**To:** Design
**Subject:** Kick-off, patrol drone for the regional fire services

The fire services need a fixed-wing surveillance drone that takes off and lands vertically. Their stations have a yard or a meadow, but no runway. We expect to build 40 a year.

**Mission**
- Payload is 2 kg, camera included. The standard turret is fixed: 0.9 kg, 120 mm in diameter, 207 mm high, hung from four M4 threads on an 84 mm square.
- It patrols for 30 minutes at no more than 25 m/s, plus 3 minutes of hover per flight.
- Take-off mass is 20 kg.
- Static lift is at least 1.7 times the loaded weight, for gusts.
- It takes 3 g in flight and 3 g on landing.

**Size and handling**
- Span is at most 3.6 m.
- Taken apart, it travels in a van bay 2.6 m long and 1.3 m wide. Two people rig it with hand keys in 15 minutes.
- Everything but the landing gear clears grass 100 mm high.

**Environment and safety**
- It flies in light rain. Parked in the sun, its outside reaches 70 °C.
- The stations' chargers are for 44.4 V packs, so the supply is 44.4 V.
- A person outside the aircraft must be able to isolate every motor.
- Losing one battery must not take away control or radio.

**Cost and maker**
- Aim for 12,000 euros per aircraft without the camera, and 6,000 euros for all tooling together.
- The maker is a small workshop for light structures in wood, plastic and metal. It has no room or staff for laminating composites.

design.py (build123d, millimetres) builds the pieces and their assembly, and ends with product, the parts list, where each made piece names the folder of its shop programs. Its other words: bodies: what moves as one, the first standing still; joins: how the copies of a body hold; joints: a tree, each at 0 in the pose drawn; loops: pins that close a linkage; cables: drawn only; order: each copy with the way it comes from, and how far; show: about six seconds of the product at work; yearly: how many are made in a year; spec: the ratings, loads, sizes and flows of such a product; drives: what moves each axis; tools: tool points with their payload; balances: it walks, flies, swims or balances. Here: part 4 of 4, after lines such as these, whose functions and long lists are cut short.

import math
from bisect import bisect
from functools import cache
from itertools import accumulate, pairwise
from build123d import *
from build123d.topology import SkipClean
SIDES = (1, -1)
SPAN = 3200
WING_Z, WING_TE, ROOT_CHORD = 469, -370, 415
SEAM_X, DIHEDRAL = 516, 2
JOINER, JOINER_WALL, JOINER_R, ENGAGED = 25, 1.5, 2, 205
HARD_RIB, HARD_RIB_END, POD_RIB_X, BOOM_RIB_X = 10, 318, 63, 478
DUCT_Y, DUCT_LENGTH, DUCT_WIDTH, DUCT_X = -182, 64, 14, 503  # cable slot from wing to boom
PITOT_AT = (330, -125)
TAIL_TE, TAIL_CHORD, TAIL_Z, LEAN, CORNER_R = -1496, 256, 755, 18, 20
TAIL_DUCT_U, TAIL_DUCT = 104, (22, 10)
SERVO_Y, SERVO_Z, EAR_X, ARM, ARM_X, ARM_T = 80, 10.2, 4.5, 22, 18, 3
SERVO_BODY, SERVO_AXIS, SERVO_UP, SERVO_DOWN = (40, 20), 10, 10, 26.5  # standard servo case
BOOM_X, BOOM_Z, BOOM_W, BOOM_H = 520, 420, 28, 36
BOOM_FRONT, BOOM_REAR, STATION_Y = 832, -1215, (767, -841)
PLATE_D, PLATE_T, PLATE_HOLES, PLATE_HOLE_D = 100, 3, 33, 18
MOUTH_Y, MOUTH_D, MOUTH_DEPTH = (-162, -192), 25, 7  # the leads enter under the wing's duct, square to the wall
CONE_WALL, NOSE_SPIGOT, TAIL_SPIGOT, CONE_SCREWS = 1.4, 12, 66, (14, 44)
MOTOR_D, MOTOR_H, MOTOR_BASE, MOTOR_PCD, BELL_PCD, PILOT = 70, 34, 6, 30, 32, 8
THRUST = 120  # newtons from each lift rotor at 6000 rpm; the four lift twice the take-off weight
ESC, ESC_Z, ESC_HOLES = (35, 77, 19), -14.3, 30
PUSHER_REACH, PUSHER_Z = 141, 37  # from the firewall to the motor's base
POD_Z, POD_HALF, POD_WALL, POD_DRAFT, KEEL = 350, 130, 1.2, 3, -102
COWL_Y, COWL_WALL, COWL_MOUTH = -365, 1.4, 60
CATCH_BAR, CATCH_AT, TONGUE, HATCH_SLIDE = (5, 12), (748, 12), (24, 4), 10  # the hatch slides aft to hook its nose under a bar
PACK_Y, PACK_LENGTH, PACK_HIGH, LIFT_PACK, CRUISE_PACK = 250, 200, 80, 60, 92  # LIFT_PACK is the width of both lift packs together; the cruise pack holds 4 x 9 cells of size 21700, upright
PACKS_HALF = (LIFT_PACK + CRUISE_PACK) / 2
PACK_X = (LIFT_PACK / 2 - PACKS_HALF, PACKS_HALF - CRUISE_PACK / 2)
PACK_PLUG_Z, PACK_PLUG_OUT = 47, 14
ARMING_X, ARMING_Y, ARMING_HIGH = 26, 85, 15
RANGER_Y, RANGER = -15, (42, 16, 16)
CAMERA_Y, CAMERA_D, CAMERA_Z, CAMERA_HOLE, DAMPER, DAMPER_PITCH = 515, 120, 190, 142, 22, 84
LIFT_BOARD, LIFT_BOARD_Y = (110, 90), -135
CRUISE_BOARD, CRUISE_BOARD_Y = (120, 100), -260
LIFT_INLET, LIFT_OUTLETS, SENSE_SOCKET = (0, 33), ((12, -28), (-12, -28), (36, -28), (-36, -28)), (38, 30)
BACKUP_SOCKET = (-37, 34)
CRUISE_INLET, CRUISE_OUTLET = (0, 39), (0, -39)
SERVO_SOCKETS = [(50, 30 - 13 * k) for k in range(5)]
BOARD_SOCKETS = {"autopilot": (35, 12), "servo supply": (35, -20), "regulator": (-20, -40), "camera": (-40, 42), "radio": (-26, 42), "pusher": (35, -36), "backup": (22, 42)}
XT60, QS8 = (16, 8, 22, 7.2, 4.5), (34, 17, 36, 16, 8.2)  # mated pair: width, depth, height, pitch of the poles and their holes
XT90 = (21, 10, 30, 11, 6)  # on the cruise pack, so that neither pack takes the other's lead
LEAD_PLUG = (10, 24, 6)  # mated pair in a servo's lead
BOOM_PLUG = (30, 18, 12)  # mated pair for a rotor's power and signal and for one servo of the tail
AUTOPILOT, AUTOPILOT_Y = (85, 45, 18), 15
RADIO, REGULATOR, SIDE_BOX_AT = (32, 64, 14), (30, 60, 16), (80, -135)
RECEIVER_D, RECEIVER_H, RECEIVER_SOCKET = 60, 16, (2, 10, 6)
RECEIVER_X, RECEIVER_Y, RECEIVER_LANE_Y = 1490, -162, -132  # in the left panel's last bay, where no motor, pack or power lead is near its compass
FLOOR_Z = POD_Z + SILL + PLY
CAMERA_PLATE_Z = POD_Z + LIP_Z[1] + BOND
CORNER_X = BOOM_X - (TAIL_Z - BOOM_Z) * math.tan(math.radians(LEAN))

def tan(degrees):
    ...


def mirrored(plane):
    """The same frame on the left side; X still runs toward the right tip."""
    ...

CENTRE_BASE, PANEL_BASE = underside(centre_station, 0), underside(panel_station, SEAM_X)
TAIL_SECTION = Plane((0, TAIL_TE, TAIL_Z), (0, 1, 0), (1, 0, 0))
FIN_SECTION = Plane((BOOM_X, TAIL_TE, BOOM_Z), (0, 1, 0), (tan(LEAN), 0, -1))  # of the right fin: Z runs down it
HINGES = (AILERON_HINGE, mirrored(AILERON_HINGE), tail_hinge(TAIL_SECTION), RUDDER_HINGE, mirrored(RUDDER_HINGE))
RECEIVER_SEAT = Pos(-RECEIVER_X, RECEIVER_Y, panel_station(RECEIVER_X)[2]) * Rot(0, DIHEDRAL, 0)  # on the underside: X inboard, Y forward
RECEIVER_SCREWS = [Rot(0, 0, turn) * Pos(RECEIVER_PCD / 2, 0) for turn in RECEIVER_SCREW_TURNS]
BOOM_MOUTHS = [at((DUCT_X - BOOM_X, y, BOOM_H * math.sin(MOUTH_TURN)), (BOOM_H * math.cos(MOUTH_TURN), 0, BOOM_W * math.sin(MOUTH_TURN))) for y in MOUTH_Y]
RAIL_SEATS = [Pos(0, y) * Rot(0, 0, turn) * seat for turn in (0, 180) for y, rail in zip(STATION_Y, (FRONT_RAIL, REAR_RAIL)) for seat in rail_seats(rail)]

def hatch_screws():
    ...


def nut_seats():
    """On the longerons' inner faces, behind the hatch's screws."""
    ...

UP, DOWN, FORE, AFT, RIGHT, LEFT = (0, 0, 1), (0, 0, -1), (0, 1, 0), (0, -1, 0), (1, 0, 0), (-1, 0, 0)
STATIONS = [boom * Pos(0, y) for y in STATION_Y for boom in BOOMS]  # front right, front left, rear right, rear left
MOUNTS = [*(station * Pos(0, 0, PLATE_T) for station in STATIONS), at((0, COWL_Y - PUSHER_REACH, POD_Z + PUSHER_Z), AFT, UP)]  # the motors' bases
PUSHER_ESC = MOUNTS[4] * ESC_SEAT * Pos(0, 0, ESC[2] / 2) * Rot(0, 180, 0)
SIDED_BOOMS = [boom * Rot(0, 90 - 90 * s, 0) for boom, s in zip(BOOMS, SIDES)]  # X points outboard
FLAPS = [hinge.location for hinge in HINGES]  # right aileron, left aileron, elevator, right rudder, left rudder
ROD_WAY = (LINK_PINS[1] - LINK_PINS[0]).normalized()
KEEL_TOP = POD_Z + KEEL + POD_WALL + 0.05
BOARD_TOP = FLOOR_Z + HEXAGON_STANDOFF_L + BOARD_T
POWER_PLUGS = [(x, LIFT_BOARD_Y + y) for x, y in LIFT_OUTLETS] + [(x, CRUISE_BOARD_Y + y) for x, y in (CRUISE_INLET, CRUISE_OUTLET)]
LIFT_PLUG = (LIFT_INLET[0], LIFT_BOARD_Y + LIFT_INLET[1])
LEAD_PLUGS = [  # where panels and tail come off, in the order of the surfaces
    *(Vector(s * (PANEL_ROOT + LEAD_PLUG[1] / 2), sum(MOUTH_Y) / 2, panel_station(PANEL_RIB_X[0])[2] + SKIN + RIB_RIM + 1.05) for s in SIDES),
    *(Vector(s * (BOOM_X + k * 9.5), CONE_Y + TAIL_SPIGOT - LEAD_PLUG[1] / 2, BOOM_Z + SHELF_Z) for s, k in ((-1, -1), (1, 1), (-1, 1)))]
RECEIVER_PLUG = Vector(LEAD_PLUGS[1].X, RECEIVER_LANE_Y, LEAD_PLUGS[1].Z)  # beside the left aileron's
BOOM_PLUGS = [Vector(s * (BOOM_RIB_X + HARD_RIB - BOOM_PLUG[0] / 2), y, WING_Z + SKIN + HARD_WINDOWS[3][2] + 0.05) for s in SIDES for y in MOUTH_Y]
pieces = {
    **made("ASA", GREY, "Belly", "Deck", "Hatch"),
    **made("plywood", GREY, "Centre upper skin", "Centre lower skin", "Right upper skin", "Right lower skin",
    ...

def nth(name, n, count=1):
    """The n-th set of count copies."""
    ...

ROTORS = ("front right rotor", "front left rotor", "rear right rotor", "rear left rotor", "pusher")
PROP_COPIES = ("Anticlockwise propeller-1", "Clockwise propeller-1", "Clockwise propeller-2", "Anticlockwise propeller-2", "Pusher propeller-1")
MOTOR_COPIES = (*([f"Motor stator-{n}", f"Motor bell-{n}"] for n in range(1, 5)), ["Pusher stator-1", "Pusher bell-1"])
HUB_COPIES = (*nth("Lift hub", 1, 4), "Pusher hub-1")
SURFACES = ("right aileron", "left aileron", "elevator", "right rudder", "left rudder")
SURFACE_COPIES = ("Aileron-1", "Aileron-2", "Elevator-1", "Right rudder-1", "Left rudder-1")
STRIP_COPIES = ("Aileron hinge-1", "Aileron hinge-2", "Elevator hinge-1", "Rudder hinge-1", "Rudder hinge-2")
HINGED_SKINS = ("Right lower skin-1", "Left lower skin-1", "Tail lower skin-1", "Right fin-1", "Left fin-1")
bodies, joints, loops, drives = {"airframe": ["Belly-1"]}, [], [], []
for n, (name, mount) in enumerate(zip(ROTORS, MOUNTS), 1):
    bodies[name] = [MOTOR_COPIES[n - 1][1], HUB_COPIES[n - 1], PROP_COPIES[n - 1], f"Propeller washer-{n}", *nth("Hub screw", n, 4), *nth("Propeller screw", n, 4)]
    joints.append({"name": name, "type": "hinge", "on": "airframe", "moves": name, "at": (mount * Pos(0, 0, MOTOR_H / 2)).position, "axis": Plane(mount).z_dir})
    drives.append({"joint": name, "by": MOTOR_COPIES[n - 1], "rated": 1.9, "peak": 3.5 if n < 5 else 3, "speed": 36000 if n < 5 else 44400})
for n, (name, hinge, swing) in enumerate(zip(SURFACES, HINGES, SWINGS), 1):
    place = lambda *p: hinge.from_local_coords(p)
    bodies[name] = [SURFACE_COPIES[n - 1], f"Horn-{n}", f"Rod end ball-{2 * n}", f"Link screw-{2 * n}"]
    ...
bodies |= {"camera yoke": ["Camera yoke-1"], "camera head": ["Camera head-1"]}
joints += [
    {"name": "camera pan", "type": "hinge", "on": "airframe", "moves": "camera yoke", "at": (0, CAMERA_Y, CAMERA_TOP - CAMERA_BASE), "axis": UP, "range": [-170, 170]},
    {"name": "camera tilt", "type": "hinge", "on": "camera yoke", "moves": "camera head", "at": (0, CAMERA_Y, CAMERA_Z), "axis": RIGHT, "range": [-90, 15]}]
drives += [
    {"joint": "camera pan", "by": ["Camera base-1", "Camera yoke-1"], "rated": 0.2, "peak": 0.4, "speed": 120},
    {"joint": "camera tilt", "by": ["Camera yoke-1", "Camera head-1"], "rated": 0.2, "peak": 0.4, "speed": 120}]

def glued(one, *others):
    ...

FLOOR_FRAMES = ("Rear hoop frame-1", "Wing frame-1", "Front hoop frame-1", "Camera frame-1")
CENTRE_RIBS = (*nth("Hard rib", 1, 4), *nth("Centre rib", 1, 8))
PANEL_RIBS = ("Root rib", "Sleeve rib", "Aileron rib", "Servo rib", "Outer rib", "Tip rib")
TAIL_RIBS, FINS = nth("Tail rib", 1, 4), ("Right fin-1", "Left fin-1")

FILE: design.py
joins = [
    *glued("Belly-1", *FLOOR_FRAMES, "Firewall-1", "Nose frame-1", "Right longeron-1", "Left longeron-1", "Nose lip-1", *nth("Seam strap", 1, 2), *nth("Arming socket", 1, 2)),
    *glued("Front hoop frame-1", "Nut plate-1"), *glued("Rear hoop frame-1", "Nut plate-2"), *glued("Hatch-1", "Hatch tongue-1"),
    *[[longeron, nut, "press"] for n, longeron in enumerate(("Right longeron-1", "Left longeron-1"), 1) for nut in nth("Hatch nut", n, 2)],
    *[[stop, pad, "glue"] for stop, pad in zip(nth("Pack stop", 1, 2), nth("Pack pad", 1, 2))],
    *glued("Floor-1", *FLOOR_FRAMES, "Firewall-1", *nth("Pack stop", 1, 2), *nth("Stringer", 1, 2)),
    *glued("Right longeron-1", *FLOOR_FRAMES), *glued("Left longeron-1", *FLOOR_FRAMES),  # every bond of a longeron is elastic methacrylate, Shore A 80, 200 % at break
    *glued("Deck-1", "Firewall-1", "Rear hoop frame-1", "Wing frame-1", "Right longeron-1", "Left longeron-1", "Deck lip-1", *nth("Seam strap", 1, 2)),
    *glued("Camera plate-1", "Camera frame-1", "Nose frame-1"), *glued("Firewall-1", *nth("Cowl cleat", 1, 4)),
    # These five stand on adhesive foam tape, and are peeled off to be changed
    *glued("Floor-1", "Autopilot-1", "Radio-1", "Servo regulator-1"), *glued("Belly-1", "Rangefinder-1"),
    *glued("Receiver cover-1", "Satellite receiver-1"),
    *glued("Left lower skin-1", "Receiver frame-1"), *glued("Root rib-2", "Receiver plug-1"),  # epoxy
    *[pair for copy in ("Main spar-1", "Rear spar-1", "Centre lower skin-1", "Centre upper skin-1") for pair in glued(copy, *CENTRE_RIBS)],
    *glued("Centre nose-1", "Centre lower skin-1", "Centre upper skin-1", *CENTRE_RIBS[4:]),
    *glued("Centre wedge-1", "Centre lower skin-1", "Centre upper skin-1", *CENTRE_RIBS[:4]),
    *glued("Rear spar-1", *nth("Dowel", 1, 2)),
    *glued("Centre upper skin-1", "Wing fairing-1"), *glued("Centre lower skin-1", "Pitot probe-1"),
    *[pair for copy in ("Tail spar-1", "Tail upper skin-1", "Tail lower skin-1") for pair in glued(copy, *TAIL_RIBS, *FINS)],
    *glued("Tail strip-1", "Tail upper skin-1", "Tail lower skin-1"), *glued("Tail nose-1", "Tail upper skin-1", "Tail lower skin-1", *TAIL_RIBS, *FINS),
    *[[seat, plug, "glue"] for seat, plug in zip(("Root rib-1", "Root rib-2", "Left tail cone-1", "Right tail cone-1", "Left tail cone-1"), nth("Lead plug", 1, 5))],
    *[[board, plug, "solder"] for board, plug in zip(["Lift board-1"] * 5 + ["Cruise board-1"] * 2, ["Lift plug-1", *nth("Power plug", 1, 6)])],
    # The straps close by hook and loop; the inner lift battery lies under them, between its neighbours
    *[[strap, copy, "tie"] for strap in nth("Battery strap", 1, 2) for copy in ("Floor-1", "Lift battery-2", "Cruise battery-1")],
    *[[battery, "Lift coupler-1", "press"] for battery in nth("Lift battery", 1, 2)],
]
for n, side in enumerate(("Right", "Left"), 1):
    ribs = [f"{rib}-{n}" for rib in PANEL_RIBS]
    joins += [
        *glued(f"{side} lower skin-1", *ribs, f"Spar cap-{n + 2}", f"Main web-{n}", f"Aileron web-{n}"),
        *glued(f"{side} upper skin-1", *ribs, f"Spar cap-{n}", f"Aileron web-{n}"),
        *glued(f"{side} nose-1", f"{side} lower skin-1", f"{side} upper skin-1", *ribs),
        *glued(f"Panel wedge-{n}", f"{side} lower skin-1", f"{side} upper skin-1"),
        *glued(f"Main web-{n}", f"Spar cap-{n}", f"Spar cap-{n + 2}", f"Sleeve-{n}"),
        *glued(f"Sleeve-{n}", *ribs[:2]), *glued(f"{side} tip-1", ribs[-1]),
        *glued(f"Joiner-{n}", f"Joiner nut-{n}", f"Joiner nut-{n + 2}"),
        *glued(f"{side} boom-1", f"Saddle-{n}", f"Saddle-{n + 2}", f"Front fairing-{n}", f"Duct fairing-{n}", f"Rear fairing-{n}", f"Boom nose-{n}"),
        *glued(f"{side} boom-1", *nth("Front rail", n, 2), *nth("Rear rail", n, 2)), *glued(f"Hard rib-{n + 2}", *nth("Boom plug", n, 2)),
        *[[f"Saddle-{k}", f"Saddle pin-{k}", "glue"] for k in (n, n + 2)],
        *glued(f"{side} tail cone-1", f"{side} fin-1"),
        *[[f"{side} tail cone-1", insert, "press"] for insert in nth("Cone insert", n, 2)],  # set hot; the knurl that melts into the boss is not drawn
        *glued(f"Skid-{n}", *nth("Shoe", n, 2)), *[[f"Skid-{n}", plug, "press"] for plug in nth("Skid plug", n, 2)]]
for n, rails in enumerate((nth(name, k, 2) for name in ("Front rail", "Rear rail") for k in (1, 2)), 1):
    joins += glued(f"Motor controller-{n}", *rails)  # bedded in heat-conducting silicone, which is slit to change a controller
for n, (surface, strip, skin) in enumerate(zip(SURFACE_COPIES, STRIP_COPIES, HINGED_SKINS), 1):
    joins += [*glued(surface, f"Horn-{n}"), *glued(strip, surface, skin), *(glued(skin, f"Bay frame-{n}") if n < 4 else [])]


# ---------------------------------------------------------------- order of assembly

def put(copies, way=None, travel=30):
    step = {"put": [copies] if isinstance(copies, str) else list(copies)}
    return step if way is None else step | {"from": list(way), "travel": travel}


def group(name, *steps, way=UP, travel=30):
    """Built aside, then put in as one."""
    return [{"group": name, "steps": list(steps)}, put(f"@{name}", way, travel)]


def motor_steps(n, base):
    axis = Plane(MOUNTS[n - 1]).z_dir
    return [put(base), put(MOTOR_COPIES[n - 1], axis), put(nth("Motor screw", n, 4), -axis), put(HUB_COPIES[n - 1], axis), put(nth("Hub screw", n, 4), axis, 80)]


def lift_unit_steps(n):
    return [put(f"Motor controller-{n}", UP, 70), *group(f"lift unit {n}", *motor_steps(n, f"Motor plate-{n}"), travel=60), put(nth("Plate screw", n, 4), UP, 50)]


def longeron_steps(n, side, out):
    return group(f"{side} longeron".lower(), put(f"{side} longeron-1"), put(nth("Hatch nut", n, 2), Plane(nut_seats()[2 * n - 1]).z_dir), way=out)


def surface_steps(n):
    x, y, z = HINGES[n - 1].x_dir, HINGES[n - 1].y_dir, HINGES[n - 1].z_dir
    rod, ends, balls = (FLAPS[n - 1] * Pos(ROD_WAY)).position - HINGES[n - 1].origin, nth("Rod end", n, 2), nth("Rod end ball", n, 2)
    return [
        *group(f"servo {n}", put(f"Servo cover-{n}"), put([f"Servo case-{n}", f"Servo output-{n}"], z, 45), put(nth("Ear screw", n, 4), x), way=-z),
        put(nth("Cover screw", n, 4), -z),
        *group(f"surface {n}", put(SURFACE_COPIES[n - 1]), put(STRIP_COPIES[n - 1], -z), put(f"Horn-{n}", -z), way=-y, travel=60),
        *group(f"pushrod {n}", put(f"Pushrod-{n}"), put(f"Lock nut-{2 * n - 1}", -rod), put(f"Lock nut-{2 * n}", rod),
               put([ends[0], balls[0]], -rod), put([ends[1], balls[1]], rod), way=x),
        put(nth("Link screw", n, 2), x)]


def panel_steps(n, side, out):
    up = (PANEL_BASE if n == 1 else mirrored(PANEL_BASE)).z_dir
    plugs, frames, receiver = [f"Lead plug-{n}"], [f"Bay frame-{n}"], []
    if side == "Left":
        plugs, frames = [*plugs, "Receiver plug-1"], [*frames, "Receiver frame-1"]
        receiver = [*group("receiver", put("Receiver cover-1"), put("Satellite receiver-1", up), way=-up), put(nth("Receiver screw", 1, len(RECEIVER_SCREWS)), -up)]
    return group(f"{side} panel".lower(),
                 *group(f"{side} ribs".lower(), put(f"Main web-{n}"), put(f"Spar cap-{n + 2}", AFT), put([f"{rib}-{n}" for rib in PANEL_RIBS], UP, 80),
                        put(f"Spar cap-{n}", UP), put(f"Sleeve-{n}", -Vector(out), 240), put(f"Aileron web-{n}", -HINGES[n - 1].y_dir, 80),
                        put(plugs, -Vector(out)), put(f"{side} nose-1", FORE)),
                 *group(f"{side} lower shell".lower(), put(f"{side} lower skin-1"), put([*frames, f"Panel wedge-{n}"], up), way=-up, travel=40),
                 put(f"{side} upper skin-1", up, 60), put(f"{side} tip-1", out), *surface_steps(n), *receiver, way=out, travel=ENGAGED + 20)


def boom_steps(n, side):
    return group(f"{side} boom".lower(), put(f"{side} boom-1"), put(f"Saddle-{n}", FORE, 950), put(f"Saddle-{n + 2}", AFT, 1020),
                 put([f"Saddle pin-{n}", f"Saddle pin-{n + 2}"], Plane(SIDED_BOOMS[n - 1]).x_dir), put(nth("Front rail", n, 2), FORE, 120), put(nth("Rear rail", n, 2), AFT, 470),
                 *[put(nth("Rail screw", 2 * n - 1 + k, 4), Plane(RAIL_SEATS[4 * k]).z_dir) for k in (0, 1)],
                 put(nth("Grommet", n, 2), (Plane(BOOM_MOUTHS[0]) if n == 1 else mirrored(Plane(BOOM_MOUTHS[0]))).z_dir),
                 put([f"{part} fairing-{n}" for part in ("Front", "Duct", "Rear")], UP, 50), *lift_unit_steps(n), *lift_unit_steps(n + 2),
                 put(f"Boom nose-{n}", FORE), way=DOWN, travel=120)


def cone_steps(n, side):
    down = (FIN_SECTION if n == 1 else mirrored(FIN_SECTION)).z_dir
    return group(f"{side} cone".lower(), put(f"{side} tail cone-1"), put(nth("Cone insert", n, 2), DOWN),
                 put(["Lead plug-4"] if n == 1 else ["Lead plug-3", "Lead plug-5"], FORE), way=down, travel=45)


order = [
    put("Belly-1"),
    put([*nth("Seam strap", 1, 2), "Rangefinder-1", "Nose frame-1"], UP, 130), put("Nose lip-1", UP),
    *[put([f"Arming socket-{n}", f"Arming plug-{n}"], UP, 140) for n in (1, 2)],
    *group("pod frame", put("Floor-1"), put("Rear hoop frame-1", AFT, 190), put("Firewall-1", AFT), put("Wing frame-1", FORE, 500),
           put(["Front hoop frame-1", "Camera frame-1"], DOWN, 90), *longeron_steps(1, "Right", RIGHT), *longeron_steps(2, "Left", LEFT),
           put(nth("Nut plate", 1, 2), DOWN, 45), put(nth("Frame screw", 1, 4), FORE), put(nth("Frame washer", 1, 4), AFT), put(nth("Frame nut", 1, 4), AFT),
           put(nth("Stringer", 1, 2), DOWN), put(nth("Cowl cleat", 1, 4), AFT),
           put([*nth("Pack stop", 1, 2), *nth("Board post", 1, 8)], UP), put(nth("Pack pad", 1, 2), UP), put(nth("Board screw", 1, 8), DOWN),
           *group("lift board", put("Lift board-1"), put(["Lift plug-1", *nth("Power plug", 1, 4)], UP), travel=190),
           *group("cruise board", put("Cruise board-1"), put(nth("Power plug", 3, 2), UP), travel=190), put(nth("Board screw", 2, 8), UP, 190),
           put(nth("Wing bracket", 1, 2), UP, 50), put(nth("Backing plate", 1, 3), FORE, 15),
           *group("pusher unit", *motor_steps(5, "Pusher mount-1"), put("Motor controller-5", -Plane(PUSHER_ESC).z_dir),
                  put(nth("Controller screw", 1, 2), Plane(PUSHER_ESC).z_dir), way=AFT),
           put([*nth("Bracket screw", 1, 4), *nth("Foot screw", 1, 6)], AFT), travel=130),
    put(nth("Hoop", 1, 2), DOWN), put(nth("Hoop screw", 1, 4), DOWN),
    put(nth("Shoe", 1, 2), RIGHT), put(nth("Shoe", 2, 2), LEFT), put(nth("Shoe screw", 1, 4), LEFT), put(nth("Shoe screw", 2, 4), RIGHT),
    put(nth("Skid", 1, 2), FORE, 660), put(["Skid plug-1", "Skid plug-3"], AFT), put(["Skid plug-2", "Skid plug-4"], FORE),
    put("Cowl-1", AFT, 270), put(nth("Cowl screw", 1, 2), RIGHT), put(nth("Cowl screw", 2, 2), LEFT),
    put(["Autopilot-1", "Radio-1", "Servo regulator-1"], UP, 190),
    *group("camera", put(["Camera base-1", "Camera yoke-1", "Camera head-1"]), put(nth("Damper", 1, 4), UP), put("Camera plate-1", UP),
           put(nth("Damper screw", 1, 4), UP), travel=250),
    *group("deck", put("Deck-1"), put("Deck lip-1", DOWN, 160), travel=140),
    *group("centre wing", put("Main spar-1"), *[put(CENTRE_RIBS[k + s], way, 540) for k in (0, 4, 6, 8, 2, 10) for s, way in enumerate((RIGHT, LEFT))],
           put("Rear spar-1", RIGHT, 1050), put("Dowel-1", RIGHT, 60), put("Dowel-2", LEFT, 60), put("Centre nose-1", FORE), put("Centre wedge-1", AFT),
           put(nth("Boom plug", 1, 2), RIGHT, 70), put(nth("Boom plug", 2, 2), LEFT, 70),
           put("Centre lower skin-1", -CENTRE_BASE.z_dir), put("Centre upper skin-1", CENTRE_BASE.z_dir, 60), put("Wing fairing-1", UP),
           put([*nth("Wing lug", 1, 2), "Pitot probe-1"], DOWN), put(nth("Lug screw", 1, 4), DOWN), travel=70),
    put(nth("Bolt bush", 1, 2), UP), put(nth("Rear wing bolt", 1, 2), UP, 40), put(nth("Wing washer", 1, 2), FORE), put(nth("Front wing bolt", 1, 2), FORE),
    *boom_steps(1, "Right"), *boom_steps(2, "Left"), put(nth("Saddle screw", 1, 8), DOWN),
    *group("tail", put("Tail spar-1"), *[put(TAIL_RIBS[k], (RIGHT, LEFT)[k % 2], 400) for k in range(4)], put("Tail strip-1", AFT), put("Tail nose-1", FORE),
           *group("tail lower shell", put("Tail lower skin-1"), put("Bay frame-3", UP), way=DOWN), put("Tail upper skin-1", UP),
           put("Right fin-1", RIGHT), put("Left fin-1", LEFT), *cone_steps(1, "Right"), *cone_steps(2, "Left"),
           *surface_steps(4), *surface_steps(5), *surface_steps(3), way=AFT, travel=TAIL_SPIGOT + 20),
    put(nth("Boom screw", 1, 4), DOWN),
    *[step for n, out in ((1, RIGHT), (2, LEFT)) for step in group(
        f"joiner {n}", put(f"Joiner-{n}"), put(f"Joiner nut-{n}", out), put(f"Joiner nut-{n + 2}", -Vector(out)), way=out, travel=ENGAGED + 20)],
    *panel_steps(1, "Right", RIGHT), *panel_steps(2, "Left", LEFT), put(nth("Joiner bolt", 1, 4), DOWN, 45),
    put("Lift battery-1", UP, 120), put("Lift battery-2", UP, 120), put("Lift coupler-1", AFT), put("Cruise battery-1", UP, 120), {"put": nth("Battery strap", 1, 2), "in_place": "threaded"},
    {"group": "hatch", "steps": [put("Hatch-1"), put("Hatch tongue-1", AFT, 60)]}, {"put": ["@hatch"], "path": [[0, HATCH_SLIDE, 0], [0, 0, 60]]},
    put(nth("Hatch screw", 1, 2), Plane(hatch_screws()[0]).z_dir), put(nth("Hatch screw", 2, 2), Plane(hatch_screws()[2]).z_dir),
    *[put(copies, Plane(mount).z_dir) for n, mount in enumerate(MOUNTS, 1) for copies in (PROP_COPIES[n - 1], f"Propeller washer-{n}", nth("Propeller screw", n, 4))],
]


# ---------------------------------------------------------------- wiring
# Lift rail, 44.4 V, 80 A in hover and 225 A for seconds: two lift batteries in parallel, each with its fuse, their coupler, left arming plug, 8 AWG, lift board,
#   then 12 AWG through the wing, a boom plug and the boom to each rotor's controller (56 A at most), and three phases to its motor.
# Cruise rail, 44.4 V, 52 A: cruise battery with its 80 A fuse, right arming plug, 12 AWG, cruise board, pusher's controller, three phases.
#   Pulling the two arming plugs cuts every drive.
# Flight bus, 44.4 V, 3 A: on the cruise board, fed from both rails, each through a 7 A fuse and Schottky diodes, so that either battery alone
#   keeps autopilot, servos and radio alive. The lift rail comes to it by a two-core lead. Each of its three converters has its own fuse:
# Servo rail, 7.4 V, 10 A: the regulator; a three-core lead to each of the five servos.
# 5 V, 1.5 A: step-down converter on the cruise board; the autopilot, and from it satellite receiver, rangefinder and pitot.
# 12 V, 2 A: step-down converter on the cruise board; radio and camera gimbal, whose data pair passes between their sockets.
# Signals: the autopilot drives the lift controllers by leads of their own, servos and pusher through the cruise board, and reads both rails' volts,
#   the lift rail's amperes and, from its controller, the pusher's. The controllers need no encoders, and brake the rotors for cruise.
# The centre wing's leads are laid and tied at its ribs before the upper skin goes on. They hang 250 mm out of its window, and are plugged
#   through the deck before the wing is set down. Each boom's leads go up the duct to two plugs, reached through the end rib with the panel off.
# The satellite receiver's lead is two shielded twisted pairs, 5 V and CAN. It runs behind the spar, and parts at a plug of its own in the left root rib.
# Servo, signal, receiver, camera, radio, backup and regulator leads have two to eleven cores each and are drawn as one cable
# Leads are sleeved, and have 100 mm to spare at each plug; they are drawn taut
# Plugs at controllers, avionics and the boards' small sockets are drawn as part of their unit

RED, BLACK, SIGNAL = "#c0281e rubber", "black rubber", "#d9d9d0 plastic"
MAIN_LEAD, BRANCH_LEAD, PHASE_LEAD, SERVO_LEAD, THIN_LEAD, LEAD_BEND = 6.5, 4, 3, 3.5, 2.5, 3.3  # diameters, and the bend radius in diameters
LANE_PITCH, LANE_Z, RISER_Z = 4.5, BOOM_PLUGS[0].Z + BOOM_PLUG[2] / 2, 372  # leads lie side by side in the ribs' windows: four over each mouth of the boom, the aileron's between them
LANE_Y = [y + (1.5 - k) * LANE_PITCH for y in MOUTH_Y for k in range(4)] + [sum(MOUTH_Y) / 2]
PORT_Y, PORT_Z = AUTOPILOT_Y - AUTOPILOT[1] / 2, FLOOR_Z + AUTOPILOT[2] / 2
PLUG_TOP, SERVO_LEAD_X = BOARD_TOP + XT60[2], EAR_X - SERVO_DOWN + 4


def lead(d, finish, *corners):
    """Straight runs between the corners, joined by arcs."""
    points = [Vector(corner) for corner in corners]
    ways = [(b - a).normalized() for a, b in zip(points, points[1:])]
    through = [(points[0], ways[0])]
    for point, before, after in zip(points[1:], ways, ways[1:]):
        cut = max(LEAD_BEND * d * tan(before.get_angle(after) / 2), d)
        through += [(point - before * cut, before), (point + after * cut, after)]
    return {"d": d, "finish": finish, "through": [["airframe", list(point), list(way)] for point, way in (*through, (points[-1], ways[-1]))]}


def from_socket(x, y, z):
    """Up from a socket of the cruise board."""
    return [(x, CRUISE_BOARD_Y + y, BOARD_TOP), (x, CRUISE_BOARD_Y + y, z)]


def from_autopilot(x):
    return [(x, PORT_Y, PORT_Z), (x, PORT_Y - 28, PORT_Z)]


def into_wing(x, lane):
    return [(x, LANE_Y[lane], RISER_Z + 2 * lane), (x, LANE_Y[lane], LANE_Z)]


def pod_to_boom(d, finish, side, lane, before, after):
    """Along a lane to the boom's plug, and from there down the duct; of the leads that run one way, the outermost turns highest."""
    y, (inner, outer) = LANE_Y[lane], (side * (BOOM_PLUGS[0].X - k * BOOM_PLUG[0] / 2) for k in SIDES)
    duct = [(side * DUCT_X, y, z) for z in (LANE_Z, BOOM_Z + 12 - LANE_PITCH * (lane if lane < 3 else 7 - lane))]
    return [lead(d, finish, *before, (inner, y, LANE_Z)), lead(d, finish, (outer, y, LANE_Z), *duct, *after)]


def to_servo(n, last):
    return [last, HINGES[n].from_local_coords((SERVO_LEAD_X, SERVO_Y - SERVO_AXIS, SERVO_Z))]


def at_plug(n, way, beyond=0):
    """An end of the plug in a servo's lead, or a point beyond it."""
    return LEAD_PLUGS[n] + Vector(0, 0, LEAD_PLUG[2] / 2) + Vector(way) * (LEAD_PLUG[1] / 2 + beyond)


def down_the_boom(n):
    """Under the rear controller to the plug in the tail cone."""
    end = at_plug(n, FORE)
    x, z = (end.X + 3 * math.copysign(BOOM_X, end.X)) / 4, BOOM_Z + ESC_Z - ESC[2] / 2 - SERVO_LEAD
    return [(x, STATION_Y[1] + 140, z), (x, STATION_Y[1] - 100, z), at_plug(n, FORE, 40), end]


def up_the_fin(n, side, u, below=10):
    x, y, z = FIN_SECTION.from_local_coords((u, 0, below))
    return [at_plug(n, AFT), at_plug(n, AFT, 25), (side * x, y, z)]


cables = []
for side, pack_x, plug, d, (inlet_y, inlet_z, pitch), (aisle, turn) in (
        (-1, PACK_X[0], QS8, MAIN_LEAD, (LIFT_PLUG[1], BOARD_TOP + QS8[2], QS8[3]), (4, -32)),
        (1, PACK_X[1], XT90, BRANCH_LEAD, (CRUISE_BOARD_Y + CRUISE_INLET[1], PLUG_TOP, XT60[3]), (50, -176))):
    plus, minus = ((pack_x - side * k * plug[3] / 2, PACK_Y - PACK_LENGTH / 2 - PACK_PLUG_OUT, FLOOR_Z + PACK_PLUG_Z) for k in SIDES)
    out, back = (Vector(side * (ARMING_X + k * QS8[3] / 2), ARMING_Y, KEEL_TOP + ARMING_HIGH) for k in SIDES)
    low, high = inlet_z + 4 * d, inlet_z + 5.5 * d
    cables += [
        lead(d, RED, plus, (out.X, out.Y, plus[2]), out),
        lead(d, RED, back, (back.X, back.Y, low), (side * aisle, turn, low), (pitch / 2, inlet_y, low), (pitch / 2, inlet_y, inlet_z)),
        lead(d, BLACK, minus, (minus[0] + side * 10, ARMING_Y, minus[2]), (side * (aisle + 6), turn, high), (-pitch / 2, inlet_y, high), (-pitch / 2, inlet_y, inlet_z))]

for n, (station, (x, y)) in enumerate(zip(STATIONS, POWER_PLUGS)):
    side, way, lane = SIDES[n % 2], SIDES[n // 2], 4 * (n // 2)
    local = lambda across_boom, along, z: (station * Pos(across_boom, way * along, z)).position
    feeds = [[(x + k * XT60[3] / 2, y, PLUG_TOP), (x + k * XT60[3] / 2, y, PLUG_TOP + 20)] for k in SIDES]
    signal_x = side * (23.5 - 2.5 * way)
    feeds.append([*from_autopilot(signal_x), (signal_x, PORT_Y - 70, RISER_Z + 2 * lane + 4)])
    for k, (feed, d, finish) in enumerate(zip(feeds, (BRANCH_LEAD, BRANCH_LEAD, THIN_LEAD), (RED, BLACK, SIGNAL))):
        across_boom = side * 6 * (1 - k)
        cables += pod_to_boom(d, finish, side, lane + k, [*feed, *into_wing(feed[0][0], lane + k)],
                              [local(across_boom, -ESC[1], ESC_Z), local(across_boom, -ESC[1] / 2, ESC_Z)])
        cables.append(lead(PHASE_LEAD, BLACK, *(local(4 * (1 - k), along, z) for along, z in (
            (ESC[1] / 2, ESC_Z), (66, ESC_Z), (66, PLATE_T + MOTOR_BASE / 2), (MOTOR_D / 2 - 4, PLATE_T + MOTOR_BASE / 2)))))

for k, (d, finish) in enumerate(((BRANCH_LEAD, BLACK), (BRANCH_LEAD, RED), (THIN_LEAD, SIGNAL))):
    x, y = BOARD_SOCKETS["pusher"] if k == 2 else ((k - 0.5) * XT60[3], CRUISE_OUTLET[1])
    start = (x, CRUISE_BOARD_Y + y, BOARD_TOP if k == 2 else PLUG_TOP)
    _, esc_y, esc_z = (PUSHER_ESC * Pos(8 * (k - 1), 0)).position
    z, wide = POD_Z - 11 - 5 * k, ESC[1] / 2 + 16
    motor_y, motor_z = COWL_Y - PUSHER_REACH - MOTOR_BASE / 2, POD_Z + PUSHER_Z + 4 * (k - 1)
    cables += [
        lead(d, finish, start, (*start[:2], z), (wide - 8, COWL_Y + 30, z), (wide - 8, COWL_Y - 15, z), (wide, esc_y, esc_z), (ESC[1] / 2, esc_y, esc_z)),
        lead(PHASE_LEAD, BLACK, (-ESC[1] / 2, esc_y, esc_z), (-wide, esc_y, esc_z), (-wide, motor_y, motor_z - 30), (-wide, motor_y, motor_z), (4 - MOTOR_D / 2, motor_y, motor_z))]

servo_leads = [from_socket(*socket, RISER_Z + 3 * k) for k, socket in enumerate(SERVO_SOCKETS)]
behind_servo = [hinge.from_local_coords((SERVO_LEAD_X, SERVO_Y - 30, SERVO_Z)) for hinge in HINGES]
for n, side in enumerate(SIDES):
    cables += [
        lead(SERVO_LEAD, SIGNAL, *servo_leads[n], *into_wing(side * 24, 8), (side * BOOM_RIB_X, LANE_Y[8], LANE_Z), at_plug(n, (-side, 0, 0), 14), at_plug(n, (-side, 0, 0))),
        lead(SERVO_LEAD, SIGNAL, at_plug(n, (side, 0, 0)), at_plug(n, (side, 0, 0), 20), (side * (SEAM_X + 90), LANE_Y[8], LANE_Z + 2),
             HINGES[n].from_local_coords((-side * 90, SERVO_Y - 30, SERVO_Z + 3)), *to_servo(n, behind_servo[n])),
        *pod_to_boom(SERVO_LEAD, SIGNAL, side, 3, [*servo_leads[n + 3], *into_wing(side * 20, 3)], down_the_boom(n + 3)),
        lead(SERVO_LEAD, SIGNAL, *up_the_fin(n + 3, side, TAIL_DUCT_U + 3), *to_servo(n + 3, behind_servo[n + 3]))]

beside, receiver_port = RECEIVER_PLUG - LEAD_PLUGS[1], -39
to_receiver = [(RECEIVER_SEAT * Pos(RECEIVER_D / 2 + x, y, RECEIVER_H / 2 + z)).position for x, y, z in (
    (150, RECEIVER_LANE_Y - RECEIVER_Y, 8), (25, 0, 0), (RECEIVER_SOCKET[0], 0, 0))]
cables += [
    lead(THIN_LEAD, SIGNAL, *from_autopilot(receiver_port),
         *((receiver_port, y, z) for y, z in ((-70, RISER_Z + 12), (-150, RISER_Z + 12), (-150, LANE_Z), (RECEIVER_LANE_Y, LANE_Z))),
         (-BOOM_RIB_X, RECEIVER_LANE_Y, LANE_Z), at_plug(1, RIGHT, 14) + beside, at_plug(1, RIGHT) + beside),
    lead(THIN_LEAD, SIGNAL, at_plug(1, LEFT) + beside, at_plug(1, LEFT, 20) + beside, *to_receiver)]

camera_z, radio, regulator = FLOOR_Z + 24, Vector(*SIDE_BOX_AT, PORT_Z), Vector(-SIDE_BOX_AT[0], SIDE_BOX_AT[1], PORT_Z)
aisle, sense = PACKS_HALF + 10, (SENSE_SOCKET[0], LIFT_BOARD_Y + SENSE_SOCKET[1])

backup, backup_z = (BACKUP_SOCKET[0], LIFT_BOARD_Y + BACKUP_SOCKET[1]), PLUG_TOP - 2
cables += [
    *pod_to_boom(SERVO_LEAD, SIGNAL, -1, 7, [*servo_leads[2], *into_wing(-8, 7)], down_the_boom(2)),
    lead(BRANCH_LEAD, RED, (*backup, BOARD_TOP), (*backup, backup_z), (-52, -135, backup_z), (-52, -190, backup_z), (BOARD_SOCKETS["backup"][0], -190, backup_z),
         *from_socket(*BOARD_SOCKETS["backup"], backup_z)[::-1]),
    lead(SERVO_LEAD, SIGNAL, *up_the_fin(2, -1, TAIL_DUCT_U - 4, below=18),
         (-CORNER_X, TAIL_TE + TAIL_DUCT_U - 4, TAIL_Z), *to_servo(2, TAIL_SECTION.from_local_coords((TAIL_DUCT_U - 4, 0, SERVO_LEAD_X)))),
    lead(5, SIGNAL, *from_autopilot(33), (61, -75, PLUG_TOP + 4), (61, -196, PLUG_TOP + 4), *from_socket(*BOARD_SOCKETS["autopilot"], PLUG_TOP + 4)[::-1]),
    lead(THIN_LEAD, SIGNAL, *from_autopilot(14), (*sense, BOARD_TOP + 14), (*sense, BOARD_TOP)),
    lead(THIN_LEAD, SIGNAL, *from_autopilot(-34), (-34, -70, RISER_Z + 12), (0, -150, RISER_Z + 12), (0, -150, LANE_Z), (0, PITOT_AT[1], LANE_Z), (*PITOT_AT, LANE_Z), (*PITOT_AT, WING_Z + 6)),
    lead(THIN_LEAD, SIGNAL, *from_autopilot(0), (0, PORT_Y - 28, KEEL_TOP + RANGER[2] / 2), (0, RANGER_Y - RANGER[1] / 2, KEEL_TOP + RANGER[2] / 2)),
    lead(THIN_LEAD, SIGNAL, *from_autopilot(39), radio + Vector(0, 60), radio + Vector(0, RADIO[1] / 2)),
    lead(PHASE_LEAD, BLACK, *from_socket(*BOARD_SOCKETS["radio"], camera_z), (-26, -195, camera_z), (radio.X, -195, camera_z), radio - Vector(0, 45), radio - Vector(0, RADIO[1] / 2)),
    lead(PHASE_LEAD, BLACK, *from_socket(*BOARD_SOCKETS["camera"], camera_z), (-aisle, -190, camera_z), (-aisle, 400, camera_z), (0, 445, camera_z), (0, CAMERA_Y - CAMERA_D / 2 + 12, camera_z)),
    *[lead(BRANCH_LEAD, RED, *from_socket(*BOARD_SOCKETS[name], z), (regulator.X + x, CRUISE_BOARD_Y, z), regulator + Vector(x, -60), regulator + Vector(x, -REGULATOR[1] / 2))
      for name, x, z in (("regulator", 8, PLUG_TOP - 2), ("servo supply", 0, PLUG_TOP + 5))],
]

SPIN = dict(zip(ROTORS, (1, -1, -1, 1)))

product = {
    "name": "Twin-boom VTOL surveillance drone",
    "yearly": 40,
    "pieces": pieces,
    "bodies": bodies,
    "joins": joins,
    "joints": joints,
    "loops": loops,
    "drives": drives,
    "tools": [{"on": "Camera plate-1", "at": (0, CAMERA_Y, CAMERA_PLATE_Z), "payload_kg": 2}],  # the turret that is drawn is 0.9 kg of it
    "balances": True,
    "cables": cables,
    "order": order,
    "show": [
        {"move": {"right aileron": -20, "left aileron": 20, "elevator": -25, "right rudder": 25, "left rudder": -25}, "seconds": 0.7},
        {"move": {"right aileron": 20, "left aileron": -20, "elevator": 20, "right rudder": -25, "left rudder": 25}, "seconds": 0.7},
        {"move": {**dict.fromkeys(SURFACES, 0), **{name: 1440 * way for name, way in SPIN.items()}}, "seconds": 1.6, "steady": True},
        {"move": {"pusher": 1080, "elevator": -10, "camera tilt": -45, **{name: 2520 * way for name, way in SPIN.items()}}, "seconds": 1.4, "steady": True},
        {"move": {"pusher": 2880, "elevator": 0, "right aileron": -10, "left aileron": 10, "camera pan": 120, "camera tilt": -70}, "seconds": 1.6, "steady": True},
    ],
    "spec": {
        "size": [SPAN, None, None],
        "grams": 20000,
        "volts": 44.4,
        "loads": [{"on": f"Motor plate-{n}", "newtons": THRUST, "way": UP, "at": station.position} for n, station in enumerate(STATIONS, 1)],
    },
}
